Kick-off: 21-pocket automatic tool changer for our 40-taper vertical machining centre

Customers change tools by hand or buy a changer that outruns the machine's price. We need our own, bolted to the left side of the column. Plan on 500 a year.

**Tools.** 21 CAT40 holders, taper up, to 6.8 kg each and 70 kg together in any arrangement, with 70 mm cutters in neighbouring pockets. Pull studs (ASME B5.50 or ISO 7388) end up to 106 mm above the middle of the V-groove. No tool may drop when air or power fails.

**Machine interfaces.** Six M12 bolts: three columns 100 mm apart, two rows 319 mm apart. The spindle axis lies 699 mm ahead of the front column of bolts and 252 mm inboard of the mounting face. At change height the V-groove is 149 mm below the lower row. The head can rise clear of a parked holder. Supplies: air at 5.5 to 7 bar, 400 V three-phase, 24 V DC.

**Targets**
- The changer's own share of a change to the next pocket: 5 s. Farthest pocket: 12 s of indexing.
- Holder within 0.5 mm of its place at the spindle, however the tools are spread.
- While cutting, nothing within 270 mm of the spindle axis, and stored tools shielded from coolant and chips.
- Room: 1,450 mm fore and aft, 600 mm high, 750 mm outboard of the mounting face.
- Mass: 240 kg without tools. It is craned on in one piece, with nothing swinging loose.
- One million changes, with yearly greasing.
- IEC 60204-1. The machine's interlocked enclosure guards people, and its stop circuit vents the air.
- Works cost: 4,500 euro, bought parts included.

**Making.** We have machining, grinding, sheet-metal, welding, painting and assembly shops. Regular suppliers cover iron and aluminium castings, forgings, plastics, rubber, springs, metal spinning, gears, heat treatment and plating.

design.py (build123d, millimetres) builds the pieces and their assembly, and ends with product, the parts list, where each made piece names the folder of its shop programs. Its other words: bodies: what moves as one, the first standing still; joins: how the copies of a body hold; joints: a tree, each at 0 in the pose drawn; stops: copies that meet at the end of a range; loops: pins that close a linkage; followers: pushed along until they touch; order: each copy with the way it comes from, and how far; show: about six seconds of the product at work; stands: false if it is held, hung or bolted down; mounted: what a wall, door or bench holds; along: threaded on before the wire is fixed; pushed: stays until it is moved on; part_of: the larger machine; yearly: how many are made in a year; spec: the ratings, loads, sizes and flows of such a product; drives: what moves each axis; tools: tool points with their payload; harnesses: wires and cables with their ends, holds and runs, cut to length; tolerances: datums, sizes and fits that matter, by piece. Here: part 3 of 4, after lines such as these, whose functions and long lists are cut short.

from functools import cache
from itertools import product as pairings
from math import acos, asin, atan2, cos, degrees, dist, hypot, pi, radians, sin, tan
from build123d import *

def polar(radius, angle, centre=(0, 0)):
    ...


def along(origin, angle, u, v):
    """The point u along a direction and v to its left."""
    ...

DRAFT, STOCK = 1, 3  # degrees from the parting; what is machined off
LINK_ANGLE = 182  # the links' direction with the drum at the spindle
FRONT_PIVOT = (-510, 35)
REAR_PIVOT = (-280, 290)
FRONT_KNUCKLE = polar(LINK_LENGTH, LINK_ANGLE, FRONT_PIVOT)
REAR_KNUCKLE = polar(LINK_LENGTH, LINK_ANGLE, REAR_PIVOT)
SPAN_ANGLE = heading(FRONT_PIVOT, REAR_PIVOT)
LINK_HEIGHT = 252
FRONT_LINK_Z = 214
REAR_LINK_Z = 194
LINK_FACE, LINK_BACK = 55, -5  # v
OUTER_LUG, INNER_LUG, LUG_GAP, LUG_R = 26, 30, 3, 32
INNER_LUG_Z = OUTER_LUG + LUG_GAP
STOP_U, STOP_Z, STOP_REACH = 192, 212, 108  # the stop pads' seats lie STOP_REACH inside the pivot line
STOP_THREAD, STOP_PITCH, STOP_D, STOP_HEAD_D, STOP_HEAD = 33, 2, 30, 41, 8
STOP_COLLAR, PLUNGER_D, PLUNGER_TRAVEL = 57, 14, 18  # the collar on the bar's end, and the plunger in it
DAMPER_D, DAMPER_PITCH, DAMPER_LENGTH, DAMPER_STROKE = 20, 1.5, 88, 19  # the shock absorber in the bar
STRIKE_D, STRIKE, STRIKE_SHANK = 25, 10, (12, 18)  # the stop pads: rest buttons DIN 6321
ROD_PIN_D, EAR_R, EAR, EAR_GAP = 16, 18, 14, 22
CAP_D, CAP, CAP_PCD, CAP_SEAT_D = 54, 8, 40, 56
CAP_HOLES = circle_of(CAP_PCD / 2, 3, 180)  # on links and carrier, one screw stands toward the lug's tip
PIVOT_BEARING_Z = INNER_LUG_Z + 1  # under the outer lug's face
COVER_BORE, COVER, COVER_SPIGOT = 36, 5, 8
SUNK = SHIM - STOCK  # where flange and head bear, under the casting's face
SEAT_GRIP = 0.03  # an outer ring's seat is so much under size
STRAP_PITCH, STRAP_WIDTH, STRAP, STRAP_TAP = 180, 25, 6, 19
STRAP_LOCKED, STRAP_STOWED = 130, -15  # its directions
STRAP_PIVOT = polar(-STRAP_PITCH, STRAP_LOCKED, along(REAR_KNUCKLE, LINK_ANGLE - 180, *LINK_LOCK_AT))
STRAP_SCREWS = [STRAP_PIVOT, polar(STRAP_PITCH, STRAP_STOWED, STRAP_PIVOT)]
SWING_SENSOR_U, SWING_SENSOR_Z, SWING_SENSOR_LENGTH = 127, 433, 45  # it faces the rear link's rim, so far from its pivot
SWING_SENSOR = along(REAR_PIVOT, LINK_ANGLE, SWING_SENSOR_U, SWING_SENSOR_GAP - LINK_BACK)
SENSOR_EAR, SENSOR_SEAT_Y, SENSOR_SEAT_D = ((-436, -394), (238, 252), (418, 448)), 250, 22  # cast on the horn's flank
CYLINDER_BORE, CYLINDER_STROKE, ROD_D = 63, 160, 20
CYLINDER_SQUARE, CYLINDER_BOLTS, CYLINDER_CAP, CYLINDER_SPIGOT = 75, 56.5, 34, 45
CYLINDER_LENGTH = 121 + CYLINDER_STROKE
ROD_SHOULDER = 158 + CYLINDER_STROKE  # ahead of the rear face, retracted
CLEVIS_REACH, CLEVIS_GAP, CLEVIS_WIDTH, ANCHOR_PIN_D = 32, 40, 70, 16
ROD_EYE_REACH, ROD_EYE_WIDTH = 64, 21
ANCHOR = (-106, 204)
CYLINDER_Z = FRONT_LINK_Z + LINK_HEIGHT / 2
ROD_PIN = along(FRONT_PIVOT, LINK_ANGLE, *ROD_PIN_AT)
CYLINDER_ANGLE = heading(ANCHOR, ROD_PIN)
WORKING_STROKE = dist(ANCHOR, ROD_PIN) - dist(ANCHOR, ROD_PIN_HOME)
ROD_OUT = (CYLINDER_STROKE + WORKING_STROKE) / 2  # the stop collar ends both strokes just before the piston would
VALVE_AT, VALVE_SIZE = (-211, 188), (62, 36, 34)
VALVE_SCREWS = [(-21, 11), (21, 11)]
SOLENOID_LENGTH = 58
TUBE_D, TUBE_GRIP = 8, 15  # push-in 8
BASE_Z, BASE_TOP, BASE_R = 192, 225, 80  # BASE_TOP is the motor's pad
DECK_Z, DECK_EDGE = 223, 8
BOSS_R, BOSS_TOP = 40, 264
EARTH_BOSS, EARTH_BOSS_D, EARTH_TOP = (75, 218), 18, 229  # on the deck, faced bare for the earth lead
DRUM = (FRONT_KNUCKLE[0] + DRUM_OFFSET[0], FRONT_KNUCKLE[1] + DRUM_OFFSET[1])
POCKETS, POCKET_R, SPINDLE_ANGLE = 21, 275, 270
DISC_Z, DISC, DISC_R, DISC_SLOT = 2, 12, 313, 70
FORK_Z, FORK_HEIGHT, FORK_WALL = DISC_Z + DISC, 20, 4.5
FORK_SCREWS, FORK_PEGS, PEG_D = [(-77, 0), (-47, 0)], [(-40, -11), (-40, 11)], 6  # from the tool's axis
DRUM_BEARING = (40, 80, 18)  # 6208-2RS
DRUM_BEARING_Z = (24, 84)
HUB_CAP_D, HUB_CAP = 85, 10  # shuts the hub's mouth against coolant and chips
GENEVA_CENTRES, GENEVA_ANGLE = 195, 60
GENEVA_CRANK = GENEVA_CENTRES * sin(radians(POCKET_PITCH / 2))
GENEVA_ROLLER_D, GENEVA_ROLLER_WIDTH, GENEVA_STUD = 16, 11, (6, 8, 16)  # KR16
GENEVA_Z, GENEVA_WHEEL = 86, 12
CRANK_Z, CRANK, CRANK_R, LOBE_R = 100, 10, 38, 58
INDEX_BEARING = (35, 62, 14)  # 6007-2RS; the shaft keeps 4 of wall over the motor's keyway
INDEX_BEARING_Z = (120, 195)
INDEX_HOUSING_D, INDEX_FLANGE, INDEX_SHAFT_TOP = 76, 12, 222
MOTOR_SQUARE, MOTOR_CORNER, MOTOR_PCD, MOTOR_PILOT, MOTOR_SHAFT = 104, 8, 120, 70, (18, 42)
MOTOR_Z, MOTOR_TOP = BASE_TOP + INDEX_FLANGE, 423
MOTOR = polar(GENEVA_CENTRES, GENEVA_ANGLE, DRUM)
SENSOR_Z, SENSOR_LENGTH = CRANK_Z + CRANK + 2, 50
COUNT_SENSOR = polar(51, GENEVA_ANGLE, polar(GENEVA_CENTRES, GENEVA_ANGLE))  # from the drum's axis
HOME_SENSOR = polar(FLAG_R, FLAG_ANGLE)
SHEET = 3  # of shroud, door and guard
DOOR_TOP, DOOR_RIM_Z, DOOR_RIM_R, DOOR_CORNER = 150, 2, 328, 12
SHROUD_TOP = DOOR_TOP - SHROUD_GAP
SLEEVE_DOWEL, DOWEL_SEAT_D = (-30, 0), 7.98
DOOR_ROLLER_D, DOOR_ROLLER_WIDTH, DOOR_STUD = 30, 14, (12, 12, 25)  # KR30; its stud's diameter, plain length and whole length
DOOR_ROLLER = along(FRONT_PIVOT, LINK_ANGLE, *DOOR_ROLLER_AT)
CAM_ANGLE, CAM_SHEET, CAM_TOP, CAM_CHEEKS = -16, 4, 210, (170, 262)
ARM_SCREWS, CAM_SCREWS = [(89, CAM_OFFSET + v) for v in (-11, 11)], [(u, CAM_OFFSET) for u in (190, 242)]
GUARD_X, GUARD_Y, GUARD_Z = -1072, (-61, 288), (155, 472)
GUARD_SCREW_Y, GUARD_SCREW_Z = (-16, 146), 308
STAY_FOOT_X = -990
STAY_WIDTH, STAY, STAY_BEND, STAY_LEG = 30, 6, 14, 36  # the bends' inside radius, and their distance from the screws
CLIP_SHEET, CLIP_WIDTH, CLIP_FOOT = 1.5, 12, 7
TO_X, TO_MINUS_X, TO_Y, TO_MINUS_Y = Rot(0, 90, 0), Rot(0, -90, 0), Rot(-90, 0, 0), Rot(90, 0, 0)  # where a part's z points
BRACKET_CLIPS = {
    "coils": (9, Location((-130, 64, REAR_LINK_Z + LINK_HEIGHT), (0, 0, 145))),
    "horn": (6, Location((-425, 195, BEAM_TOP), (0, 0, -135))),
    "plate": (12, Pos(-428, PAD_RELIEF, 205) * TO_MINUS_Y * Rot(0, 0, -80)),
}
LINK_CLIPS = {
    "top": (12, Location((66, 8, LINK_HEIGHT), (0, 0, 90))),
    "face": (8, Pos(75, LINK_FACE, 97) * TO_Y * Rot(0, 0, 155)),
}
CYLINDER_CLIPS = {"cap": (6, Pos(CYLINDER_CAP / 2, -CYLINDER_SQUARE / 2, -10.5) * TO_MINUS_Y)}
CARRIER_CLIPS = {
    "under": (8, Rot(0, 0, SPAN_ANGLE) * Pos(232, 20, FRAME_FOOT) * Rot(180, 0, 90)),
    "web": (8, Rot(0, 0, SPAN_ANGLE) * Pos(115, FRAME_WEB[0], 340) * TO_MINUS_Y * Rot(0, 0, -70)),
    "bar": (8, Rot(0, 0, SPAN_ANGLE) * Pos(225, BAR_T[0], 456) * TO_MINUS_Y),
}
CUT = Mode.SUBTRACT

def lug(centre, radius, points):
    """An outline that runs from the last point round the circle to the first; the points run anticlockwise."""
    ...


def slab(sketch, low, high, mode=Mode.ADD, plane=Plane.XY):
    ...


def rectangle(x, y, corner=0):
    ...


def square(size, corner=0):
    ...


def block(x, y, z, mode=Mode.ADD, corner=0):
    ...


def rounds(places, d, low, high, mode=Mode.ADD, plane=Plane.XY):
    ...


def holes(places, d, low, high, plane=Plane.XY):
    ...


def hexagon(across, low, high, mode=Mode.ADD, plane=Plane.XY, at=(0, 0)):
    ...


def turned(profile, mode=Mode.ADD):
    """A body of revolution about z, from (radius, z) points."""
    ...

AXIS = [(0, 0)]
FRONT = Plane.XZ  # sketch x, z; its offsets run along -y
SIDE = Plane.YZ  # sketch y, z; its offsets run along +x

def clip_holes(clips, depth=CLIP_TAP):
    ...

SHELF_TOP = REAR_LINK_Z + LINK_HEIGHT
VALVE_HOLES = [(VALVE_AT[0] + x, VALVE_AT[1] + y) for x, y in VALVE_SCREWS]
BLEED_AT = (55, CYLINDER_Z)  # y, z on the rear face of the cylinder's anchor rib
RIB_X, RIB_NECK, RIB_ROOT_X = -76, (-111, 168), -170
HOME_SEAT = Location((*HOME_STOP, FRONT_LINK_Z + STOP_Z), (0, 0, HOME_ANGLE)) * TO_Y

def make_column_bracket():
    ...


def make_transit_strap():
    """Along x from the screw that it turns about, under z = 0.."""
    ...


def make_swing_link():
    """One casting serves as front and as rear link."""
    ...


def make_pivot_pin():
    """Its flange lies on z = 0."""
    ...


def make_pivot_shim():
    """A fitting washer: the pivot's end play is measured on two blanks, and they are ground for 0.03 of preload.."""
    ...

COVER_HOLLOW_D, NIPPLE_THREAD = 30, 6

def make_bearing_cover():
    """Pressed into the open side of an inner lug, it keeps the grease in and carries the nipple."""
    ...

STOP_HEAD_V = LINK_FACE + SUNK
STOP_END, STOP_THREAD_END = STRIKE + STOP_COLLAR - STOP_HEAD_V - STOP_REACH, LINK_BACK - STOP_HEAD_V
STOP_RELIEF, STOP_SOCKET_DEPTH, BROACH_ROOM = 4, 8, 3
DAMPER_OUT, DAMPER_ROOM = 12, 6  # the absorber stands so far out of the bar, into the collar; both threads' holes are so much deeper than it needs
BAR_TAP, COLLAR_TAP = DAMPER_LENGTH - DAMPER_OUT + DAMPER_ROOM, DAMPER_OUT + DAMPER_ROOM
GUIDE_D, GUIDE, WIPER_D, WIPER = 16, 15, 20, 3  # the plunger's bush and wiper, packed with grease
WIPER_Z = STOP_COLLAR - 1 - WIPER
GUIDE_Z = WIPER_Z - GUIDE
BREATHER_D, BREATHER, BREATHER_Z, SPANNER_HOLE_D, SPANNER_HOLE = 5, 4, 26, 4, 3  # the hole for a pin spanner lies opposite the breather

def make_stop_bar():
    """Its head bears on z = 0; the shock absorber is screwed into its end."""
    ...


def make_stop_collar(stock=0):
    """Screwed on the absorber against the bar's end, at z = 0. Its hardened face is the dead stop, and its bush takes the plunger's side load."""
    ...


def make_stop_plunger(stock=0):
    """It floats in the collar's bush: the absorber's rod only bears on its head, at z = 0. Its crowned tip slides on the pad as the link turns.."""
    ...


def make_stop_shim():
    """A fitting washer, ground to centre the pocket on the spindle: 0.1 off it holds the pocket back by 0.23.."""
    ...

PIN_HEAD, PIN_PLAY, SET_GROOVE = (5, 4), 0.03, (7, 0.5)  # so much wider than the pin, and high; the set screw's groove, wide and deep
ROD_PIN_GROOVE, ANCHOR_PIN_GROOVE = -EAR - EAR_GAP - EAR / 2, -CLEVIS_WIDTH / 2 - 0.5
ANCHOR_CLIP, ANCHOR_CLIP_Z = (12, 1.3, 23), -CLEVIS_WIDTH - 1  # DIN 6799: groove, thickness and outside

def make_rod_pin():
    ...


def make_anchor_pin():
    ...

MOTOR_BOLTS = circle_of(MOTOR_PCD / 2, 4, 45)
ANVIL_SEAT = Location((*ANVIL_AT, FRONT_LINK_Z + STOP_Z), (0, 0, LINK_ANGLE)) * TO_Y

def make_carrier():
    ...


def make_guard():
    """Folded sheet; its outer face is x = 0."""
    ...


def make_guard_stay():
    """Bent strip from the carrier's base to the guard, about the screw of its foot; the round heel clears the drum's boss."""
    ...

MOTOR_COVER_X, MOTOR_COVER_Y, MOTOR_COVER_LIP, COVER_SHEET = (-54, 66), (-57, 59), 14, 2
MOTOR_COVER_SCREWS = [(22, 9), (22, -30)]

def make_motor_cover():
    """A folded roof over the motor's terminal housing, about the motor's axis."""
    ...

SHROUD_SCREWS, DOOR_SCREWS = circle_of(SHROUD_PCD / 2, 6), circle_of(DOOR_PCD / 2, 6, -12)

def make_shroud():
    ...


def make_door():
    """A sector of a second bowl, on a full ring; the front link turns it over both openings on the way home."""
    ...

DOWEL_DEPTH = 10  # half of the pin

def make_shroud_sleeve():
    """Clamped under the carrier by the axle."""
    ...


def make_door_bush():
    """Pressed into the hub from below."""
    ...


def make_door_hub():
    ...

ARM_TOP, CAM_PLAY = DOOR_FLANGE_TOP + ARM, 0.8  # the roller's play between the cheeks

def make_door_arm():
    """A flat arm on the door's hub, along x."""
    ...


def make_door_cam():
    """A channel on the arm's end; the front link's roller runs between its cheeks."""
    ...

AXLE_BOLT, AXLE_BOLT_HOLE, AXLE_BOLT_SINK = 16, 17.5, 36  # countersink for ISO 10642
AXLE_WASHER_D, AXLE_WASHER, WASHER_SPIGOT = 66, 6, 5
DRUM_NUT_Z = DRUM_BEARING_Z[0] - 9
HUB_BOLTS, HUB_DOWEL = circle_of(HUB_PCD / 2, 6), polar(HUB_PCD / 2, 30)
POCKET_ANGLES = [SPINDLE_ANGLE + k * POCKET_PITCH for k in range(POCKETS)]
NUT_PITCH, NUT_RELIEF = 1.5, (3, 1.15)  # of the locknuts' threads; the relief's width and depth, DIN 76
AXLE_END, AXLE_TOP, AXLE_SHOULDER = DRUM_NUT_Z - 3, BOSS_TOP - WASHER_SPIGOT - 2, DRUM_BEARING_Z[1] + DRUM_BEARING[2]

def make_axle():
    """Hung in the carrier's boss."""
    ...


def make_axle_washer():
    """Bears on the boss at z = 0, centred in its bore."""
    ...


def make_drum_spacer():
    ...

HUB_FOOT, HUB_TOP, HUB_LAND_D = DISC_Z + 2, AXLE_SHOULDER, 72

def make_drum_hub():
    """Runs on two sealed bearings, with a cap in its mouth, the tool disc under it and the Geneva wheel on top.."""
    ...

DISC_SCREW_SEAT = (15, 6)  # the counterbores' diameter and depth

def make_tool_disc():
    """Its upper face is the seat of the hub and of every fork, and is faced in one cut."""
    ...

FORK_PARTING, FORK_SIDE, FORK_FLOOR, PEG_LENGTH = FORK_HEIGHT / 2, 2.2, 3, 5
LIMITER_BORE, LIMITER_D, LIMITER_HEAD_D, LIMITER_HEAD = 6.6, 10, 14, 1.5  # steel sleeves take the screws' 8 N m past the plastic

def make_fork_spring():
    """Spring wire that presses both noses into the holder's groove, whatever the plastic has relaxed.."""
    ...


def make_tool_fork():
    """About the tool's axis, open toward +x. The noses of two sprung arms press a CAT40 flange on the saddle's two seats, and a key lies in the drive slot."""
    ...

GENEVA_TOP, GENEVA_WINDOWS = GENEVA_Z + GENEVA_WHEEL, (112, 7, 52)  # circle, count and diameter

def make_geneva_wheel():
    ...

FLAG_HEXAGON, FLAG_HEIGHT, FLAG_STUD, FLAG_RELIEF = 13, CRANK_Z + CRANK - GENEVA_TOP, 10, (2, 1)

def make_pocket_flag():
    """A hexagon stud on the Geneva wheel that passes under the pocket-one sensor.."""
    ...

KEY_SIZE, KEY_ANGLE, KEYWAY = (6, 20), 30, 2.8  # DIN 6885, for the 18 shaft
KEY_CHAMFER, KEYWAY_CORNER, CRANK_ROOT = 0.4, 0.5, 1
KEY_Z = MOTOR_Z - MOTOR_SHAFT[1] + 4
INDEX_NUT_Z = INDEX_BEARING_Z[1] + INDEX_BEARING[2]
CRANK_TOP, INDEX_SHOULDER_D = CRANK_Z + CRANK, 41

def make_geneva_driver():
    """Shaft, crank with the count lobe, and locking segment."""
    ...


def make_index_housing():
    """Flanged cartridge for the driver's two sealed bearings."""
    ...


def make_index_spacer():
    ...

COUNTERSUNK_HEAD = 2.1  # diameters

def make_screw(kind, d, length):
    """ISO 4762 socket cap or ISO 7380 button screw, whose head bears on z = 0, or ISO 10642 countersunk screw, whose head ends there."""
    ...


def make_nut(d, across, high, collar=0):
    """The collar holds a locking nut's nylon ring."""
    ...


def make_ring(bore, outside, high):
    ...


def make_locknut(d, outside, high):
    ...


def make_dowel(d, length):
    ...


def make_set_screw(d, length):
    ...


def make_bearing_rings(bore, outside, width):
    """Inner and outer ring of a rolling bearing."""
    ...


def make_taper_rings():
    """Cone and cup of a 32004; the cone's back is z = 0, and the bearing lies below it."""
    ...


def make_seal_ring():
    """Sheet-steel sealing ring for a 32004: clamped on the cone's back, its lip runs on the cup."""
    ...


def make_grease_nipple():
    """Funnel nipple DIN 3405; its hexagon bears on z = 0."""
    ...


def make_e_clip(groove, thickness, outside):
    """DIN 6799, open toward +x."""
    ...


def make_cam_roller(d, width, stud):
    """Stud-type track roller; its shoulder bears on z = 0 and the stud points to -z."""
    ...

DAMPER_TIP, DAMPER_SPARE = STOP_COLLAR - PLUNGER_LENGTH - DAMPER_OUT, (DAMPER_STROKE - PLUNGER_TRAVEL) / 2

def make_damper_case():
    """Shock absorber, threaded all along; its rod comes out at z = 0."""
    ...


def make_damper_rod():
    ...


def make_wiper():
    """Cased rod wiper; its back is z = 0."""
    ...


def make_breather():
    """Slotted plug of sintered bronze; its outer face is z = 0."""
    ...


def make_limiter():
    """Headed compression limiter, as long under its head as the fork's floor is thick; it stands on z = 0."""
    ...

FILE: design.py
def make_stop_pad():
    """Rest button DIN 6321; its head bears on z = 0."""
    head, shank, length = STRIKE_D / 2, STRIKE_SHANK[0] / 2, STRIKE_SHANK[1]
    with BuildPart() as pad:
        turned([(0, STRIKE), (head - 0.5, STRIKE), (head, STRIKE - 0.5), (head, 0), (shank, 0), (shank, 1.5 - length), (shank - 0.5, -length), (0, -length)])
    return pad.part


def make_hub_cap():
    """Rubber-covered end cap; its closed face is z = 0."""
    with BuildPart() as cap:
        rounds(AXIS, HUB_CAP_D, 0, HUB_CAP)
        holes(AXIS, HUB_CAP_D - 4, 2, HUB_CAP)
    return cap.part


def make_key():
    with BuildPart() as key:
        block((0, KEY_SIZE[0]), (-KEY_SIZE[0] / 2, KEY_SIZE[0] / 2), (0, KEY_SIZE[1]))
        chamfer(key.edges().filter_by(Axis.Z), KEY_CHAMFER)
    return key.part


MOTOR_EAR, MOTOR_GLAND_Z, MOTOR_GLAND_ANGLE = 12, 392, 15
EARTH_GROMMET_Z, EARTH_GROMMET_ANGLE = 402, 62  # where the earth lead leaves the terminal housing
EARTH_RING, EARTH_WASHER = 0.8, 0.6  # thicknesses of its ring and of the lock washer on it


def make_gearmotor_case():
    """Gearhead, motor, brake and terminal housing, about the output shaft; x lies along the carrier's bar."""
    half = MOTOR_SQUARE / 2
    with BuildPart() as case:
        block((-half, half), (-half, half), (MOTOR_Z, MOTOR_Z + MOTOR_EAR), corner=MOTOR_CORNER)
        rounds(AXIS, MOTOR_PILOT - 0.04, MOTOR_Z - 3, MOTOR_Z)
        turned([(0, MOTOR_Z), (half, MOTOR_Z), (half, MOTOR_Z + 62), (half - 3, MOTOR_Z + 64), (half - 3, MOTOR_TOP - 54), (half, MOTOR_TOP - 52), (half, MOTOR_TOP), (0, MOTOR_TOP)])
        gland = Plane((0, 0, MOTOR_GLAND_Z), z_dir=(*polar(1, MOTOR_GLAND_ANGLE), 0))
        hexagon(22, half - 2, half + 8, plane=gland)
        rounds(AXIS, 18, half, half + 20, plane=gland)
        rounds(AXIS, 9, half - 2, half + 3, plane=Plane((0, 0, EARTH_GROMMET_Z), z_dir=(*polar(1, EARTH_GROMMET_ANGLE), 0)))
        holes(MOTOR_BOLTS, 8.5, MOTOR_Z, MOTOR_Z + MOTOR_EAR)
        holes(AXIS, MOTOR_SHAFT[0] + 0.1, MOTOR_Z - 3, MOTOR_Z + 40)
        holes(AXIS, 30.1, MOTOR_Z + 4, MOTOR_Z + 14)
        holes([along((0, 0), -SPAN_ANGLE, *screw) for screw in MOTOR_COVER_SCREWS], 5, MOTOR_TOP - 12, MOTOR_TOP)
    return case.part


def make_gearmotor_shaft():
    d, length = MOTOR_SHAFT
    with BuildPart() as shaft:
        rounds(AXIS, d - 0.02, MOTOR_Z - length, MOTOR_Z + 39.9)
        rounds(AXIS, 30, MOTOR_Z + 4.05, MOTOR_Z + 13.95)
        block((d / 2 - 3.5, d), (0.01 - KEY_SIZE[0] / 2, KEY_SIZE[0] / 2 - 0.01), (KEY_Z, KEY_Z + KEY_SIZE[1]), CUT)  # keyed shaft 18, P9
    return shaft.part


def make_sensor(d, length):
    """Sensor M12 or M8; its active face is z = 0."""
    with BuildPart() as sensor:
        turned([(0, 0), (d / 2 - 1, 0), (d / 2 - 1, 1), (d / 2, 1), (d / 2, length - 6), (d / 3, length - 6), (d / 4, length), (0, length)])
    return sensor.part


CYLINDER_TAPS = [(y * CYLINDER_BOLTS / 2, z * CYLINDER_BOLTS / 2) for y in (1, -1) for z in (1, -1)]
CYLINDER_PORTS = (CYLINDER_CAP / 2, CYLINDER_LENGTH - CYLINDER_CAP / 2)
REED_BODY, MAGNET_X = (-22, 6), (CYLINDER_LENGTH - CYLINDER_STROKE) / 2  # a switch's ends, from its screw; the piston's magnet, right in
REED_X = MAGNET_X + ROD_OUT - WORKING_STROKE - sum(REED_BODY) / 2  # the switch's middle lies over the magnet at home
G_QUARTER, G_THREE_EIGHTHS, PORT_DEPTH = 13.16, 16.66, 12.5


def make_cylinder_barrel():
    """ISO cylinder 63, along x from its rear face; the ports look toward the column plate, clear of the horn."""
    half, nose = CYLINDER_SQUARE / 2, CYLINDER_LENGTH + 29
    with BuildPart() as barrel:
        slab(square(CYLINDER_SQUARE - 4, 10), 0, CYLINDER_LENGTH, plane=SIDE)
        for start in (0, CYLINDER_LENGTH - CYLINDER_CAP):
            slab(square(CYLINDER_SQUARE, 6), start, start + CYLINDER_CAP, plane=SIDE)
        rounds(AXIS, CYLINDER_SPIGOT, -4, nose, plane=SIDE)
        holes(AXIS, ROD_D + 0.1, CYLINDER_CAP, nose, SIDE)
        holes(CYLINDER_TAPS, 8, 0, 16, SIDE)
        holes(CYLINDER_TAPS, 8, CYLINDER_LENGTH - 16, CYLINDER_LENGTH, SIDE)
        holes([(x, 0) for x in CYLINDER_PORTS], G_THREE_EIGHTHS, -half, PORT_DEPTH - half, FRONT)
        holes([(REED_X, 0)], 3, half - 8, half, FRONT)  # slot nut for the reed switch
        clip_holes(CYLINDER_CLIPS, 12)
    return barrel.part


def make_cylinder_rod():
    """Along x; its shoulder is x = 0, with rod thread M16x1.5."""
    with BuildPart() as rod:
        rounds(AXIS, ROD_D, CYLINDER_CAP - ROD_SHOULDER, 0, plane=SIDE)
        rounds(AXIS, 16, 0, 32, plane=SIDE)
    return rod.part


def make_cylinder_clevis():
    """ISO clevis 63, about its pin."""
    with BuildPart() as clevis:
        slab(square(CYLINDER_SQUARE, 6), CLEVIS_REACH - 11, CLEVIS_REACH, plane=SIDE)
        cheek = lug((0, 0), 15, [(CLEVIS_REACH - 11, -17), (CLEVIS_REACH - 11, 17)])
        slab(cheek, CLEVIS_GAP / 2, CLEVIS_WIDTH / 2)
        slab(cheek, -CLEVIS_WIDTH / 2, -CLEVIS_GAP / 2)
        holes(AXIS, CYLINDER_SPIGOT + 0.1, CLEVIS_REACH - 4.5, CLEVIS_REACH, SIDE)
        holes(CYLINDER_TAPS, 9, CLEVIS_REACH - 11, CLEVIS_REACH, SIDE)
        holes(AXIS, ANCHOR_PIN_D, -CLEVIS_WIDTH / 2, CLEVIS_WIDTH / 2)
    return clevis.part


def make_rod_eye():
    """Rod end M16x1.5, about its pin."""
    with BuildPart() as eye:
        rounds(AXIS, 42, -7.5, 7.5)
        rounds(AXIS, 22, -ROD_EYE_WIDTH / 2, ROD_EYE_WIDTH / 2)
        rounds(AXIS, 20, -ROD_EYE_REACH, -18, plane=SIDE)
        hexagon(22, -ROD_EYE_REACH, 8 - ROD_EYE_REACH, plane=SIDE)
        holes(AXIS, ROD_PIN_D, -ROD_EYE_WIDTH / 2, ROD_EYE_WIDTH / 2)
        holes(AXIS, 16, -ROD_EYE_REACH, 28 - ROD_EYE_REACH, SIDE)
    return eye.part


def make_reed_switch():
    with BuildPart() as switch:
        block(REED_BODY, (-4, 4), (0, 6))
        holes(AXIS, 3.4, 0, 6)
    return switch.part


ELBOW_HIGH, ELBOW_REACH = 14, 22


def make_elbow():
    """Push-in elbow G3/8; its hexagon bears on z = 0 and the tube leaves along x."""
    with BuildPart() as elbow:
        rounds(AXIS, G_THREE_EIGHTHS, -8, 0)
        hexagon(20, 0, 6)
        rounds(AXIS, 14, 6, ELBOW_HIGH + 8)
        rounds([(0, ELBOW_HIGH)], 13.5, 0, ELBOW_REACH, plane=SIDE)
        holes(AXIS, 6, -8, ELBOW_HIGH + 3)
        holes([(0, ELBOW_HIGH)], 6, 0, ELBOW_REACH, SIDE)
        holes([(0, ELBOW_HIGH)], TUBE_D, ELBOW_REACH - TUBE_GRIP, ELBOW_REACH, SIDE)
    return elbow.part


FITTING_REACH = 16


def make_fitting():
    """Straight push-in fitting G1/4."""
    with BuildPart() as fitting:
        rounds(AXIS, G_QUARTER, -8, 0)
        hexagon(15, 0, 7)
        rounds(AXIS, 14, 7, FITTING_REACH)
        holes(AXIS, 6, -8, FITTING_REACH)
        holes(AXIS, TUBE_D, FITTING_REACH - TUBE_GRIP, FITTING_REACH)
    return fitting.part


def make_silencer():
    """Sintered bronze silencer G1/4."""
    with BuildPart() as silencer:
        rounds(AXIS, G_QUARTER, -8, 0)
        hexagon(15, 0, 4)
        turned([(0, 4), (6.5, 4), (5.5, 19), (4, 21), (0, 21)])
        holes(AXIS, 7, -8, 15)
    return silencer.part


PORT_Z = VALVE_SIZE[2] / 2
INLET_PORTS, OUTLET_PORTS = (-19, 0, 19), (-11, 11)  # x of 5, 1, 3 and of 4, 2
PLUG_X, PLUG_SIZE = VALVE_SIZE[0] / 2 + 38, (30, 28, 30)


def make_valve():
    """5/2 valve G1/4, standing on z = 0."""
    length, width, high = VALVE_SIZE
    with BuildPart() as valve:
        block((-length / 2, length / 2), (-width / 2, width / 2), (0, high), corner=1.5)
        holes([(x, PORT_Z) for x in INLET_PORTS], G_QUARTER, width / 2 - 10, width / 2, FRONT)
        holes([(x, PORT_Z) for x in OUTLET_PORTS], G_QUARTER, -width / 2, 10 - width / 2, FRONT)
        holes(VALVE_SCREWS, 4.5, 0, high)
    return valve.part


def make_solenoid():
    """Pilot head, coil and the nut on its core tube, along x from the valve's end face."""
    _, width, high = VALVE_SIZE
    with BuildPart() as solenoid:
        block((0, 22), (-width / 2, width / 2), (0, high), corner=2)
        block((22, SOLENOID_LENGTH - 6), (1 - width / 2, width / 2 - 1), (2, high - 2), corner=3)
        rounds([(0, PORT_Z)], 18, SOLENOID_LENGTH - 6, SOLENOID_LENGTH - 2, plane=SIDE)
        rounds([(0, PORT_Z)], 8, SOLENOID_LENGTH - 2, SOLENOID_LENGTH, plane=SIDE)
        holes([(PLUG_X - VALVE_SIZE[0] / 2, PORT_Z)], 3, -width / 2, width / 2, FRONT)
    return solenoid.part


def make_coil_plug():
    """Coil plug with its gasket on the coil's side, along y; its gland points to +x."""
    length, deep, high = PLUG_SIZE
    with BuildPart() as plug:
        block((-length / 2, length / 2), (0, deep), (-high / 2, high / 2), corner=3)
        slab(rectangle((-length / 2 - 0.5, length / 2 + 0.5), (-high / 2 - 0.5, high / 2 + 0.5), 3), -2, 0, plane=FRONT)
        rounds([(deep / 2, 0)], 14, length / 2, length / 2 + 10, plane=SIDE)
        holes(AXIS, 3.4, -deep, 0, FRONT)
    return plug.part


CONTROL_REACH, CONTROL_DROP = 18, 36


def make_speed_control(nipple=0):
    """Quick exhaust with throttle and silencer: air comes in along x and leaves downward. With a nipple the silencer stands off on an elbow."""
    vent = Plane(SIDE.location if not nipple else Pos(nipple, 0, 0) * Rot(0, 0, -68) * SIDE.location)
    with BuildPart() as control:
        rounds(AXIS, 14, -CONTROL_REACH, 0, plane=SIDE)
        hexagon(17, -9, 9, plane=SIDE)
        if nipple:
            rounds(AXIS, 8, 9, nipple, plane=SIDE)
            hexagon(16, -9, 9, plane=vent)
        rounds(AXIS, 9, 9, 20, plane=vent)
        rounds(AXIS, 16, 20, 48, plane=vent)
        rounds(AXIS, 13, -CONTROL_DROP, 12)
        hexagon(16, -26, -14)
        rounds(AXIS, 7, 12, 20)
        holes(AXIS, 6, -CONTROL_REACH, 3, SIDE)
        holes(AXIS, 6, -CONTROL_DROP, 3)
        holes(AXIS, TUBE_D, -CONTROL_REACH, TUBE_GRIP - CONTROL_REACH, SIDE)
        holes(AXIS, TUBE_D, -CONTROL_DROP, TUBE_GRIP - CONTROL_DROP)
    return control.part


TEE_REACH = 24


def make_tee():
    """Push-in tee: the run lies along z, the branch points to -x."""
    with BuildPart() as tee:
        rounds(AXIS, 14, -TEE_REACH, TEE_REACH)
        rounds(AXIS, 14, -TEE_REACH, 0, plane=SIDE)
        for low in (-TEE_REACH + 2, TEE_REACH - 12):
            rounds(AXIS, 17, low, low + 10)
        rounds(AXIS, 17, 2 - TEE_REACH, 12 - TEE_REACH, plane=SIDE)
        holes(AXIS, 6, -TEE_REACH, TEE_REACH)
        holes(AXIS, 6, -TEE_REACH, 0, SIDE)
        for plane in (Plane.XY, Plane.YX, SIDE):
            holes(AXIS, TUBE_D, -TEE_REACH, TUBE_GRIP - TEE_REACH, plane)
    return tee.part


BLEED_REACH = 26


def make_bleed_valve():
    """Push-button valve on an M8 stud that lets the air out for service."""
    with BuildPart() as valve:
        rounds(AXIS, 8, -10, 0)
        hexagon(19, 0, 16)
        rounds(AXIS, 14, 16, BLEED_REACH)
        rounds([(0, 8)], 9, 0, 18, plane=SIDE)
        holes(AXIS, 6, 4, BLEED_REACH)
        holes(AXIS, TUBE_D, BLEED_REACH - TUBE_GRIP, BLEED_REACH)
    return valve.part


def clip_centre(bore):
    return (0, bore / 2 + CLIP_SHEET + CLIP_FOOT - 1, bore / 2 + CLIP_SHEET)


def make_clip(bore):
    """P-clip, about its screw."""
    _, y, z = clip_centre(bore)
    with BuildPart() as clip:
        block((-CLIP_WIDTH / 2, CLIP_WIDTH / 2), (-CLIP_FOOT, y), (0, CLIP_SHEET))
        rounds([(y, z + 0.05)], bore + 2 * CLIP_SHEET, -CLIP_WIDTH / 2, CLIP_WIDTH / 2, plane=SIDE)
        holes([(y, z)], bore, -CLIP_WIDTH / 2, CLIP_WIDTH / 2, SIDE)
        holes(AXIS, 5.5, 0, CLIP_SHEET)
    return clip.part


# ---------------------------------------------------------------- Assembly
def at(point, z=0, turn=0):
    return Location((*point, z), (0, 0, turn))


def under(point, z, turn=0):
    """Upside down, for what goes in from below."""
    return at(point, z, turn) * Rot(180, 0, 0)


front_link_place = at(FRONT_PIVOT, FRONT_LINK_Z, LINK_ANGLE)
rear_link_place = at(REAR_KNUCKLE, REAR_LINK_Z, LINK_ANGLE - 180)
drum_place = at(DRUM)
driver_place = at(MOTOR, 0, GENEVA_ANGLE)
key_place = driver_place * Rot(0, 0, KEY_ANGLE)
motor_place = at(MOTOR, 0, SPAN_ANGLE)
cam_place = at(DRUM, 0, CAM_ANGLE)
stop_place = front_link_place * Pos(STOP_U, STOP_HEAD_V, STOP_Z) * TO_Y
collar_place = stop_place * under((0, 0), STOP_END)
damper_place = collar_place * Pos(0, 0, DAMPER_OUT)
pad_places = [at(FRONT_KNUCKLE) * ANVIL_SEAT, HOME_SEAT]
swing_sensor_place = at(SWING_SENSOR, SWING_SENSOR_Z) * TO_MINUS_Y
anchor_place = at(ANCHOR, CYLINDER_Z, CYLINDER_ANGLE)
anchor_pin_place = under(ANCHOR, CYLINDER_Z + ANCHOR_PIN_GROOVE)
barrel_place = anchor_place * Pos(CLEVIS_REACH, 0, 0)
eye_place = at(ROD_PIN, CYLINDER_Z, CYLINDER_ANGLE)
valve_place = at(VALVE_AT, SHELF_TOP)
fork_places = [drum_place * Rot(0, 0, angle) * Pos(POCKET_R, 0, FORK_Z) for angle in POCKET_ANGLES]

# Upper and lower end of the front pivot, front knuckle, rear knuckle and rear pivot, on the outer lugs' faces
PIVOTS = [(FRONT_PIVOT, FRONT_LINK_Z, LINK_ANGLE), (FRONT_KNUCKLE, FRONT_LINK_Z, SPAN_ANGLE), (REAR_KNUCKLE, REAR_LINK_Z, LINK_ANGLE - 180), (REAR_PIVOT, REAR_LINK_Z, 0)]
pivot_places = [place for point, z, turn in PIVOTS for place in (at(point, z + LINK_HEIGHT, turn), under(point, z, turn))]
elbow_places = [barrel_place * Pos(x, CYLINDER_SQUARE / 2, 0) * TO_Y * Rot(0, 0, turn) for x, turn in zip(CYLINDER_PORTS, (-30, -160))]
reed_place = barrel_place * Pos(REED_X, 2 - CYLINDER_SQUARE / 2, 0) * TO_MINUS_Y
supply_place = valve_place * Pos(INLET_PORTS[1], -VALVE_SIZE[1] / 2, PORT_Z) * TO_MINUS_Y * Rot(0, 0, 30)
outlet_places = [valve_place * Pos(x, VALVE_SIZE[1] / 2, PORT_Z) * TO_Y * Rot(0, 0, 30) for x in OUTLET_PORTS]
plug_places = [valve_place * Pos(side * PLUG_X, VALVE_SIZE[1] / 2 - 1, PORT_Z) * Rot(0, 90 + 90 * side, 0) for side in (-1, 1)]
control_places = [Location((-193, 341, 466), (0, 0, 80)), Location((-186, 285, 463), (0, 0, 72))]
tee_place = Location((40, 21, 508), (22, 0, 0))
bleed_place = Pos(RIB_X, *BLEED_AT) * TO_X
earth_place = at(along(FRONT_KNUCKLE, 0, *EARTH_BOSS), EARTH_TOP, 110)
# Each clip: its bore, its place and what it is screwed to
clips = {
    **{name: (bore, place, "frame") for name, (bore, place) in BRACKET_CLIPS.items()},
    "top": (LINK_CLIPS["top"][0], front_link_place * LINK_CLIPS["top"][1], "front link"),
    "face": (LINK_CLIPS["face"][0], rear_link_place * LINK_CLIPS["face"][1], "rear link"),
    **{name: (bore, at(FRONT_KNUCKLE) * place, "carrier") for name, (bore, place) in CARRIER_CLIPS.items()},
    **{name: (bore, barrel_place * place, "cylinder") for name, (bore, place) in CYLINDER_CLIPS.items()},
}


def clips_of(size):
    return [place * make_clip(bore) for bore, place, _ in clips.values() if bore == size]


if __name__ == "__main__":
    link, pivot_pin, bearing_cover, stay, fork = make_swing_link(), make_pivot_pin(), make_bearing_cover(), make_guard_stay(), make_tool_fork()
    (cone, cup), pivot_shim, seal_ring, nipple = make_taper_rings(), make_pivot_shim(), make_seal_ring(), make_grease_nipple()
    drum_inner, drum_outer = make_bearing_rings(*DRUM_BEARING)
    index_inner, index_outer = make_bearing_rings(*INDEX_BEARING)
    m4x45, m5x20, m6x16, m6x20, m8x20, m8x25, m8x40 = (make_screw("ISO4762", *size) for size in ((4, 45), (5, 20), (6, 16), (6, 20), (8, 20), (8, 25), (8, 40)))
    button_m5, button_m6 = make_screw("ISO7380", 5, 10), make_screw("ISO7380", 6, 10)
    fork_spring, limiter = make_fork_spring(), make_limiter()
    nut_m8, sensor_nut, dowel = make_nut(8, 13, 6.8, 2.4), make_nut(12, 18, 6), make_dowel(8, 20)
    sensor, stop_pad, elbow, fitting, silencer = make_sensor(12, SENSOR_LENGTH), make_stop_pad(), make_elbow(), make_fitting(), make_silencer()
    solenoid, plug, set_screw = make_solenoid(), make_coil_plug(), make_set_screw(6, 10)
    sensors = [drum_place * Pos(*point) for point in (COUNT_SENSOR, HOME_SENSOR)]
    ear_top = CYLINDER_Z + EAR_GAP / 2 + EAR
    assembly = Compound(children=[
        Location() * make_column_bracket(),  # Column bracket-1
        front_link_place * link,  # Swing link-1
        rear_link_place * link,  # Swing link-2
        at(FRONT_KNUCKLE) * make_carrier(),  # Carrier-1
        *[place * Pos(0, 0, SUNK) * pivot_pin for place in pivot_places],  # Pivot pin
        *[place * Pos(0, 0, SUNK) * pivot_shim for place in pivot_places],  # Pivot shim
        *[place * Pos(*hole, SUNK + CAP) * m5x20 for place in pivot_places for hole in CAP_HOLES],  # Pivot screw
        *[place * Pos(0, 0, -PIVOT_BEARING_Z) * seal_ring for place in pivot_places],  # Pivot seal
        *[place * Pos(0, 0, -PIVOT_BEARING_Z) * cone for place in pivot_places],  # Pivot bearing cone
        *[place * Pos(0, 0, -PIVOT_BEARING_Z) * cup for place in pivot_places],  # Pivot bearing cup
        *[place * Pos(0, 0, -INNER_LUG_Z - INNER_LUG) * bearing_cover for place in pivot_places],  # Bearing cover
        *[place * under((0, 0), -INNER_LUG_Z - INNER_LUG - COVER) * nipple for place in pivot_places],  # Grease nipple
        stop_place * make_stop_bar(),  # Stop bar-1
        stop_place * make_stop_shim(),  # Stop shim-1
        collar_place * make_stop_collar(),  # Stop collar-1
        collar_place * Pos(0, 0, GUIDE_Z) * make_ring(PLUNGER_D, GUIDE_D + SEAT_GRIP, GUIDE),  # Plunger bush-1
        collar_place * Pos(0, 0, WIPER_Z) * make_wiper(),  # Plunger wiper-1
        collar_place * Pos(DAMPER_D / 2 + BREATHER, 0, BREATHER_Z) * TO_X * make_breather(),  # Collar breather-1
        damper_place * make_damper_case(),  # Shock absorber case-1
        damper_place * make_damper_rod(),  # Shock absorber rod-1
        damper_place * Pos(0, 0, DAMPER_TIP) * make_stop_plunger(),  # Stop plunger-1
        *[place * stop_pad for place in pad_places],  # Stop pad
        swing_sensor_place * make_sensor(8, SWING_SENSOR_LENGTH),  # Swing sensor-1
        Pos(SWING_SENSOR[0], SENSOR_SEAT_Y, SWING_SENSOR_Z) * TO_Y * make_nut(8, 13, 4),  # Swing sensor nut-1
        under(DOOR_ROLLER, FRONT_LINK_Z) * make_cam_roller(DOOR_ROLLER_D, DOOR_ROLLER_WIDTH, DOOR_STUD),  # Door roller-1
        at(STRAP_PIVOT, REAR_LINK_Z, STRAP_STOWED) * make_transit_strap(),  # Transit strap-1
        *[under(hole, REAR_LINK_Z - STRAP) * m8x20 for hole in STRAP_SCREWS],  # Strap screw

        barrel_place * make_cylinder_barrel(),  # Cylinder barrel-1
        barrel_place * Pos(ROD_SHOULDER + ROD_OUT, 0, 0) * make_cylinder_rod(),  # Cylinder rod-1
        anchor_place * make_cylinder_clevis(),  # Cylinder clevis-1
        *[barrel_place * Pos(-11, *hole) * TO_MINUS_X * m8x25 for hole in CYLINDER_TAPS],  # Clevis screw
        anchor_pin_place * make_anchor_pin(),  # Anchor pin-1
        anchor_pin_place * Pos(0, 0, ANCHOR_CLIP_Z - ANCHOR_CLIP[1]) * Rot(0, 0, 180) * make_e_clip(*ANCHOR_CLIP),  # Anchor clip-1
        at(ANCHOR, CYLINDER_Z) * TO_X * Pos(0, 0, ANCHOR_PIN_D / 2 - SET_GROOVE[1] + 10) * set_screw,  # Pin set screw-1
        eye_place * make_rod_eye(),  # Rod eye-1
        eye_place * Pos(-ROD_EYE_REACH, 0, 0) * TO_MINUS_X * make_nut(16, 24, 8),  # Rod nut-1
        at(ROD_PIN, ear_top) * make_rod_pin(),  # Rod pin-1
        at(ROD_PIN, ear_top + ROD_PIN_GROOVE, LINK_ANGLE) * TO_MINUS_Y * Pos(0, 0, ROD_PIN_D / 2 - SET_GROOVE[1] + 10) * set_screw,  # Pin set screw-2
        *[place * elbow for place in elbow_places],  # Cylinder elbow
        reed_place * make_reed_switch(),  # Reed switch-1
        reed_place * Pos(0, 0, 6) * make_screw("ISO4762", 3, 10),  # Reed screw-1
        valve_place * make_valve(),  # Valve-1
        *[valve_place * Rot(0, 0, turn) * Pos(VALVE_SIZE[0] / 2, 0, 0) * solenoid for turn in (180, 0)],  # Solenoid
        *[place * plug for place in plug_places],  # Coil plug
        *[place * Pos(0, PLUG_SIZE[1], 0) * TO_Y * make_screw("ISO4762", 3, 35) for place in plug_places],  # Plug screw
        *[at(hole, SHELF_TOP + VALVE_SIZE[2]) * m4x45 for hole in VALVE_HOLES],  # Valve screw
        *[place * fitting for place in (supply_place, *outlet_places)],  # Valve fitting
        *[valve_place * Pos(x, -VALVE_SIZE[1] / 2, PORT_Z) * TO_MINUS_Y * Rot(0, 0, 30) * silencer for x in INLET_PORTS[::2]],  # Silencer
        control_places[0] * make_speed_control(),  # Speed control-1
        control_places[1] * make_speed_control(62),  # Angled speed control-1
        tee_place * make_tee(),  # Supply tee-1
        bleed_place * make_bleed_valve(),  # Bleed valve-1

        drum_place * make_shroud_sleeve(),  # Shroud sleeve-1
        drum_place * Pos(*SLEEVE_DOWEL, BASE_Z - DOWEL_DEPTH) * dowel,  # Dowel-1
        drum_place * make_shroud(),  # Shroud-1
        *[drum_place * under(hole, SHROUD_TOP - SHEET) * button_m6 for hole in SHROUD_SCREWS],  # Shroud screw
        *[place * Pos(0, 0, SENSOR_Z) * sensor for place in sensors],  # Proximity sensor
        *[place * Pos(0, 0, z) * Rot(0, 0, 30) * sensor_nut for place in sensors for z in (SHROUD_TOP, SHROUD_TOP - SHEET - 6)],  # Sensor nut
        drum_place * make_door_hub(),  # Door hub-1
        drum_place * make_door_bush(),  # Door bush-1
        drum_place * make_door(),  # Door-1
        *[drum_place * under(hole, DOOR_TOP - SHEET) * make_screw("ISO7380", 5, 12) for hole in DOOR_SCREWS],  # Door screw
        cam_place * make_door_arm(),  # Door arm-1
        *[cam_place * Pos(*hole, ARM_TOP) * m6x20 for hole in ARM_SCREWS],  # Arm screw
        cam_place * make_door_cam(),  # Door cam-1
        *[cam_place * Pos(*hole, ARM_TOP + CAM_SHEET) * button_m6 for hole in CAM_SCREWS],  # Cam screw

        drum_place * make_axle(),  # Axle-1
        at(DRUM, BOSS_TOP) * make_axle_washer(),  # Axle washer-1
        at(DRUM, BOSS_TOP + AXLE_WASHER - (AXLE_BOLT_SINK - COUNTERSUNK_HEAD * AXLE_BOLT) / 2) * make_screw("ISO10642", AXLE_BOLT, 40),  # Axle bolt-1
        *[at(DRUM, z) * drum_inner for z in DRUM_BEARING_Z],  # Drum bearing inner
        *[at(DRUM, z) * drum_outer for z in DRUM_BEARING_Z],  # Drum bearing outer
        at(DRUM, DRUM_BEARING_Z[0] + DRUM_BEARING[2]) * make_drum_spacer(),  # Drum spacer-1
        at(DRUM, DRUM_NUT_Z) * make_locknut(40, 58, 9),  # Drum locknut-1
        drum_place * make_drum_hub(),  # Drum hub-1
        at(DRUM, HUB_FOOT) * make_hub_cap(),  # Hub cap-1
        drum_place * make_tool_disc(),  # Tool disc-1
        *[drum_place * under(hole, DISC_Z + DISC_SCREW_SEAT[1]) * m8x20 for hole in HUB_BOLTS],  # Disc screw
        *[drum_place * Pos(*HUB_DOWEL, z - DOWEL_DEPTH) * dowel for z in (FORK_Z, GENEVA_Z)],  # Dowel
        *[place * fork for place in fork_places],  # Tool fork
        *[place * fork_spring for place in fork_places],  # Fork spring
        *[place * Pos(*hole) * limiter for place in fork_places for hole in FORK_SCREWS],  # Fork sleeve
        *[place * Pos(*hole, FORK_FLOOR + LIMITER_HEAD) * m6x16 for place in fork_places for hole in FORK_SCREWS],  # Fork screw
        drum_place * make_geneva_wheel(),  # Geneva wheel-1
        *[drum_place * Pos(*hole, GENEVA_TOP) * m8x25 for hole in HUB_BOLTS],  # Wheel screw
        drum_place * Pos(*HOME_SENSOR, GENEVA_TOP) * make_pocket_flag(),  # Pocket flag-1

        motor_place * make_index_housing(),  # Index housing-1
        *[at(MOTOR, z) * index_inner for z in INDEX_BEARING_Z],  # Index bearing inner
        *[at(MOTOR, z) * index_outer for z in INDEX_BEARING_Z],  # Index bearing outer
        at(MOTOR, INDEX_BEARING_Z[0] + INDEX_BEARING[2]) * make_index_spacer(),  # Index spacer-1
        at(MOTOR, INDEX_NUT_Z) * make_locknut(35, 52, 8),  # Index locknut-1
        driver_place * make_geneva_driver(),  # Geneva driver-1
        driver_place * under((GENEVA_CRANK, 0), CRANK_Z) * make_cam_roller(GENEVA_ROLLER_D, GENEVA_ROLLER_WIDTH, GENEVA_STUD),  # Geneva roller-1
        driver_place * Pos(GENEVA_CRANK, 0, CRANK_TOP) * make_nut(6, 10, 5.2),  # Roller nut-1
        motor_place * make_gearmotor_case(),  # Gearmotor case-1
        key_place * make_gearmotor_shaft(),  # Gearmotor shaft-1
        key_place * Pos(MOTOR_SHAFT[0] / 2 - 3.5, 0, KEY_Z) * make_key(),  # Motor key-1
        *[motor_place * Pos(*hole, MOTOR_Z + MOTOR_EAR) * m8x40 for hole in MOTOR_BOLTS],  # Motor screw
        at(MOTOR) * make_motor_cover(),  # Motor cover-1
        *[at(MOTOR) * Pos(*hole, MOTOR_TOP + COVER_SHEET) * button_m5 for hole in MOTOR_COVER_SCREWS],  # Cover screw
        earth_place * Pos(0, 0, EARTH_RING) * make_ring(5.3, 10, EARTH_WASHER),  # Earth washer-1
        earth_place * Pos(0, 0, EARTH_RING + EARTH_WASHER) * button_m5,  # Earth screw-1

        *[at((STAY_FOOT_X, y)) * stay for y in GUARD_SCREW_Y],  # Guard stay
        *[at((STAY_FOOT_X, y), DECK_Z + STAY) * m8x20 for y in GUARD_SCREW_Y],  # Stay screw
        at((GUARD_X, 0)) * make_guard(),  # Guard-1
        *[Pos(GUARD_X + SHEET + STAY, y, GUARD_SCREW_Z) * TO_X * m8x25 for y in GUARD_SCREW_Y],  # Guard screw
        *[Pos(GUARD_X, y, GUARD_SCREW_Z) * TO_MINUS_X * nut_m8 for y in GUARD_SCREW_Y],  # Guard nut

        *clips_of(6),  # Clip 6
        *clips_of(8),  # Clip 8
        *clips_of(9),  # Clip 9
        *clips_of(12),  # Clip 12
        *[place * Pos(0, 0, CLIP_SHEET) * button_m5 for _, place, _ in clips.values()],  # Clip screw
    ])


# ---------------------------------------------------------------- Product
def copies(name, *numbers):
    return [f"{name}-{n}" for n in numbers]


def all_of(name, count):
    return copies(name, *range(1, count + 1))


def made(name, material, finish, **more):
    return {name: {"folder": name.lower().replace(" ", "_"), "material": material, "finish": finish, **more}}


def unit(name, material, finish, grams, *threads):
    return {"bought": name, "material": material, "finish": finish, "grams": grams, **({"threads": list(threads)} if threads else {})}


def thread(male, d, pitch, start, end):
    return {"male": male, "d": d, "pitch": pitch, "from": list(start), "to": list(end)}


def put(names, way, travel, **more):
    return {"put": [names] if isinstance(names, str) else names, "from": list(way), "travel": travel, **more}


def point(place, x=0, y=0, z=0):
    return [round(value, 2) for value in (place * Pos(x, y, z)).position]


def way(place, x=0, y=0, z=0):
    return [round(value, 4) for value in (place * Pos(x, y, z)).position - place.position]


def upright(name, on, moves, centre, z, **more):
    return {"name": name, "type": "hinge", "on": on, "moves": moves, "at": [*centre, z], "axis": UP, **more}


UP, DOWN = [0, 0, 1], [0, 0, -1]
CASTING, CREAM = "#635c5a paint", "#bdb49c paint"
G_MALE = thread(True, G_QUARTER, 1.337, (0, 0, 0), (0, 0, -8))
CYLINDER = f"air cylinder ISO 15552, {CYLINDER_BORE} x {CYLINDER_STROKE}, double-acting, cushioned, magnetic piston"
GEARMOTOR = "gear motor with brake, 400 V 3-phase 120 W, 25:1, 56 rpm, 17 N m, with thermal switch"
VALVE = "5/2 double solenoid valve G1/4, 24 V DC 3 W"
TAPER_BEARING = "taper roller bearing 32004, 20 x 42 x 15"
DRUM_BALLS, INDEX_BALLS = "sealed ball bearing 6208-2RS, 40 x 80 x 18, greased for life", "sealed ball bearing 6007-2RS, 35 x 62 x 14, greased for life"
DAMPER = f"hydraulic shock absorber M{DAMPER_D}x{DAMPER_PITCH}, stroke {DAMPER_STROKE}, 60 J, self-compensating, with return spring"

pieces = {
    **made("Column bracket", "cast iron", CASTING, threads=[thread(False, 8, 1, *[(SWING_SENSOR[0], y, SWING_SENSOR_Z) for y in (SENSOR_SEAT_Y, SENSOR_EAR[1][0])])]),
    # The links and the carrier hold the drum out over the table and take the blow of its stop, so they are ductile iron
    **made("Swing link", "ductile iron GJS-600", CASTING, threads=[thread(False, STOP_THREAD, STOP_PITCH, (STOP_U, LINK_FACE - STOCK, STOP_Z), (STOP_U, LINK_BACK, STOP_Z))]),
    **made("Carrier", "ductile iron GJS-600", CASTING),
    **made("Pivot pin", "alloy steel 42CrMo4", "#5a5758 paint"),
    **made("Pivot shim", "steel DC01", "steel"),
    **made("Bearing cover", "free-cutting steel 11SMnPb30", "#5a5758 paint"),
    **made("Stop bar", "steel C45", "#5a5758 paint", threads=[thread(True, STOP_THREAD, STOP_PITCH, (0, 0, -STOP_RELIEF), (0, 0, STOP_THREAD_END)),
                                                              thread(False, DAMPER_D, DAMPER_PITCH, (0, 0, STOP_END), (0, 0, STOP_END + BAR_TAP - 2 * DAMPER_PITCH))]),
    **made("Stop shim", "steel DC01", "steel"),
    **made("Rod pin", "steel C45", "blackened steel"),
    **made("Anchor pin", "steel C45", "blackened steel"),
    **made("Guard", "mild steel S235", "#6a5f5a paint"),
    **made("Guard stay", "structural steel S355", CASTING),
    **made("Motor cover", "steel DC01", "#7a6e68 paint"),
    **made("Shroud", "structural steel S355", CREAM, inside="#3a3836 paint"),
    **made("Door", "structural steel S355", CREAM),
    **made("Shroud sleeve", "mild steel S235", "blackened steel"),
    **made("Door hub", "aluminium 6061-T6", "aluminium"),
    **made("Door bush", "acetal (POM)", "white plastic"),
    **made("Door arm", "mild steel S235", "zinc steel"),
    **made("Door cam", "mild steel S235", "zinc steel"),
    **made("Axle", "alloy steel 42CrMo4", "steel", threads=[thread(True, DRUM_BEARING[0], NUT_PITCH, (0, 0, AXLE_END), (0, 0, DRUM_BEARING_Z[0]))]),
    **made("Axle washer", "steel C45", "blackened steel"),
    **made("Drum spacer", "mild steel S235", "steel"),
    **made("Drum hub", "cast iron", CASTING),
    # Steel keeps the disc's sag at the pocket to 0.1 with all the tools' weight on one side
    **made("Tool disc", "mild steel S235", "zinc steel"),
    **made("Tool fork", "PA6-GF30", "black plastic"),
    **made("Geneva wheel", "alloy steel 42CrMo4", "blackened steel", threads=[thread(False, 8, 1.25, (*HOME_SENSOR, GENEVA_TOP), (*HOME_SENSOR, GENEVA_Z))]),
    **made("Pocket flag", "free-cutting steel 11SMnPb30", "zinc steel", threads=[thread(True, 8, 1.25, (0, 0, 0), (0, 0, -FLAG_STUD))]),
    **made("Geneva driver", "ductile iron GJS-600", "blackened steel", threads=[thread(True, INDEX_BEARING[0], NUT_PITCH, (0, 0, INDEX_SHAFT_TOP), (0, 0, INDEX_NUT_Z))]),
    **made("Index housing", "cast iron", CASTING),
    **made("Index spacer", "mild steel S235", "steel"),
    **made("Stop collar", "case-hardening steel 16MnCr5", "blackened steel"),
    **made("Stop plunger", "case-hardening steel 16MnCr5", "blackened steel"),
    **made("Fork spring", "spring steel", "blackened steel"),
    **made("Transit strap", "mild steel S235", "zinc steel"),

    "Pivot bearing cone": unit(TAPER_BEARING, "steel", "steel", 62),
    "Pivot bearing cup": unit(TAPER_BEARING, "steel", "steel", 36),
    "Pivot seal": unit("sheet-steel sealing ring 32004 XAV, 20 x 39", "steel", "zinc steel", 3),
    "Grease nipple": unit("funnel grease nipple DIN 3405 A M6", "steel", "zinc steel", 2, thread(True, NIPPLE_THREAD, 1, (0, 0, 0), (0, 0, -5))),
    "Drum bearing inner": unit(DRUM_BALLS, "steel", "steel", 120), "Drum bearing outer": unit(DRUM_BALLS, "steel", "steel", 255),
    "Index bearing inner": unit(INDEX_BALLS, "steel", "steel", 50), "Index bearing outer": unit(INDEX_BALLS, "steel", "steel", 110),
    "Hub cap": unit(f"end cap {HUB_CAP_D} x {HUB_CAP}, steel covered with NBR", "rubber NBR", "black rubber", 55),
    "Drum locknut": unit("self-locking bearing nut KM8, M40x1.5", "steel", "steel", 85, thread(False, 40, 1.5, (0, 0, 0), (0, 0, 9))),
    "Index locknut": unit("self-locking bearing nut KM7, M35x1.5", "steel", "steel", 53, thread(False, 35, 1.5, (0, 0, 0), (0, 0, 8))),
    "Door roller": unit("sealed stud track roller KR30, 30 x 14, M12x1.5", "steel", "steel", 88, thread(True, 12, 1.5, (0, 0, -DOOR_STUD[1]), (0, 0, -DOOR_STUD[2]))),
    "Geneva roller": unit("sealed stud track roller KR16, 16 x 11, M6", "steel", "steel", 18, thread(True, 6, 1, (0, 0, -GENEVA_STUD[1]), (0, 0, -GENEVA_STUD[2]))),
    "Shock absorber case": unit(DAMPER, "steel", "blackened steel", 135, thread(True, DAMPER_D, DAMPER_PITCH, (0, 0, 0), (0, 0, -DAMPER_LENGTH))),
    "Shock absorber rod": unit(DAMPER, "steel", "chrome", 12),
    "Plunger bush": unit(f"PTFE-lined bronze bush ISO 3547, {PLUNGER_D} x {GUIDE_D} x {GUIDE}", "phosphor bronze", "brass", 6),
    "Plunger wiper": unit(f"rod wiper {PLUNGER_D} x {WIPER_D} x {WIPER}, NBR in a steel case", "rubber NBR", "black rubber", 1),
    "Collar breather": unit("sintered bronze breather plug M5", "sintered bronze", "brass", 0.5, thread(True, BREATHER_D, 0.8, (0, 0, 0), (0, 0, -BREATHER))),
    "Fork sleeve": unit(f"knurled compression limiter with head, {LIMITER_BORE} x {LIMITER_D} x {FORK_FLOOR + LIMITER_HEAD}", "steel", "zinc steel", 2.5),
    "Stop pad": unit("rest button DIN 6321 A 25 x 10, hardened and ground", "steel", "blackened steel", 54),
    "Earth washer": unit("serrated lock washer DIN 6798 A 5.3", "steel", "zinc steel", 0.3),
    "Motor key": unit("parallel key DIN 6885 B 6x6x20", "steel", "steel", 6),
    "Gearmotor case": unit(GEARMOTOR, "aluminium", "#4c4f55 paint", 6200,
                           *[thread(False, 5, 0.8, (*along((0, 0), -SPAN_ANGLE, *screw), MOTOR_TOP), (*along((0, 0), -SPAN_ANGLE, *screw), MOTOR_TOP - 12)) for screw in MOTOR_COVER_SCREWS]),
    "Gearmotor shaft": unit(GEARMOTOR, "steel", "steel", 195),
    "Proximity sensor": unit("inductive sensor M12, 24 V DC PNP, 4 mm, with lead", "brass", "chrome", 30, thread(True, 12, 1, (0, 0, 1), (0, 0, SENSOR_LENGTH - 6))),
    "Swing sensor": unit("inductive sensor M8, 24 V DC PNP, 1.5 mm, flush, with lead", "brass", "chrome", 15, thread(True, 8, 1, (0, 0, 1), (0, 0, SWING_SENSOR_LENGTH - 6))),
    "Cylinder barrel": unit(CYLINDER, "aluminium", "aluminium", 2300,
                            *[thread(False, 8, 1.25, (0, *tap), (16, *tap)) for tap in CYLINDER_TAPS],
                            *[thread(False, G_THREE_EIGHTHS, 1.337, (x, CYLINDER_SQUARE / 2, 0), (x, CYLINDER_SQUARE / 2 - PORT_DEPTH, 0)) for x in CYLINDER_PORTS],
                            thread(False, 3, 0.5, (REED_X, 2 - CYLINDER_SQUARE / 2, 0), (REED_X, 8 - CYLINDER_SQUARE / 2, 0)),
                            *[thread(False, 5, 0.8, point(place), point(place, z=-12)) for _, place in CYLINDER_CLIPS.values()]),
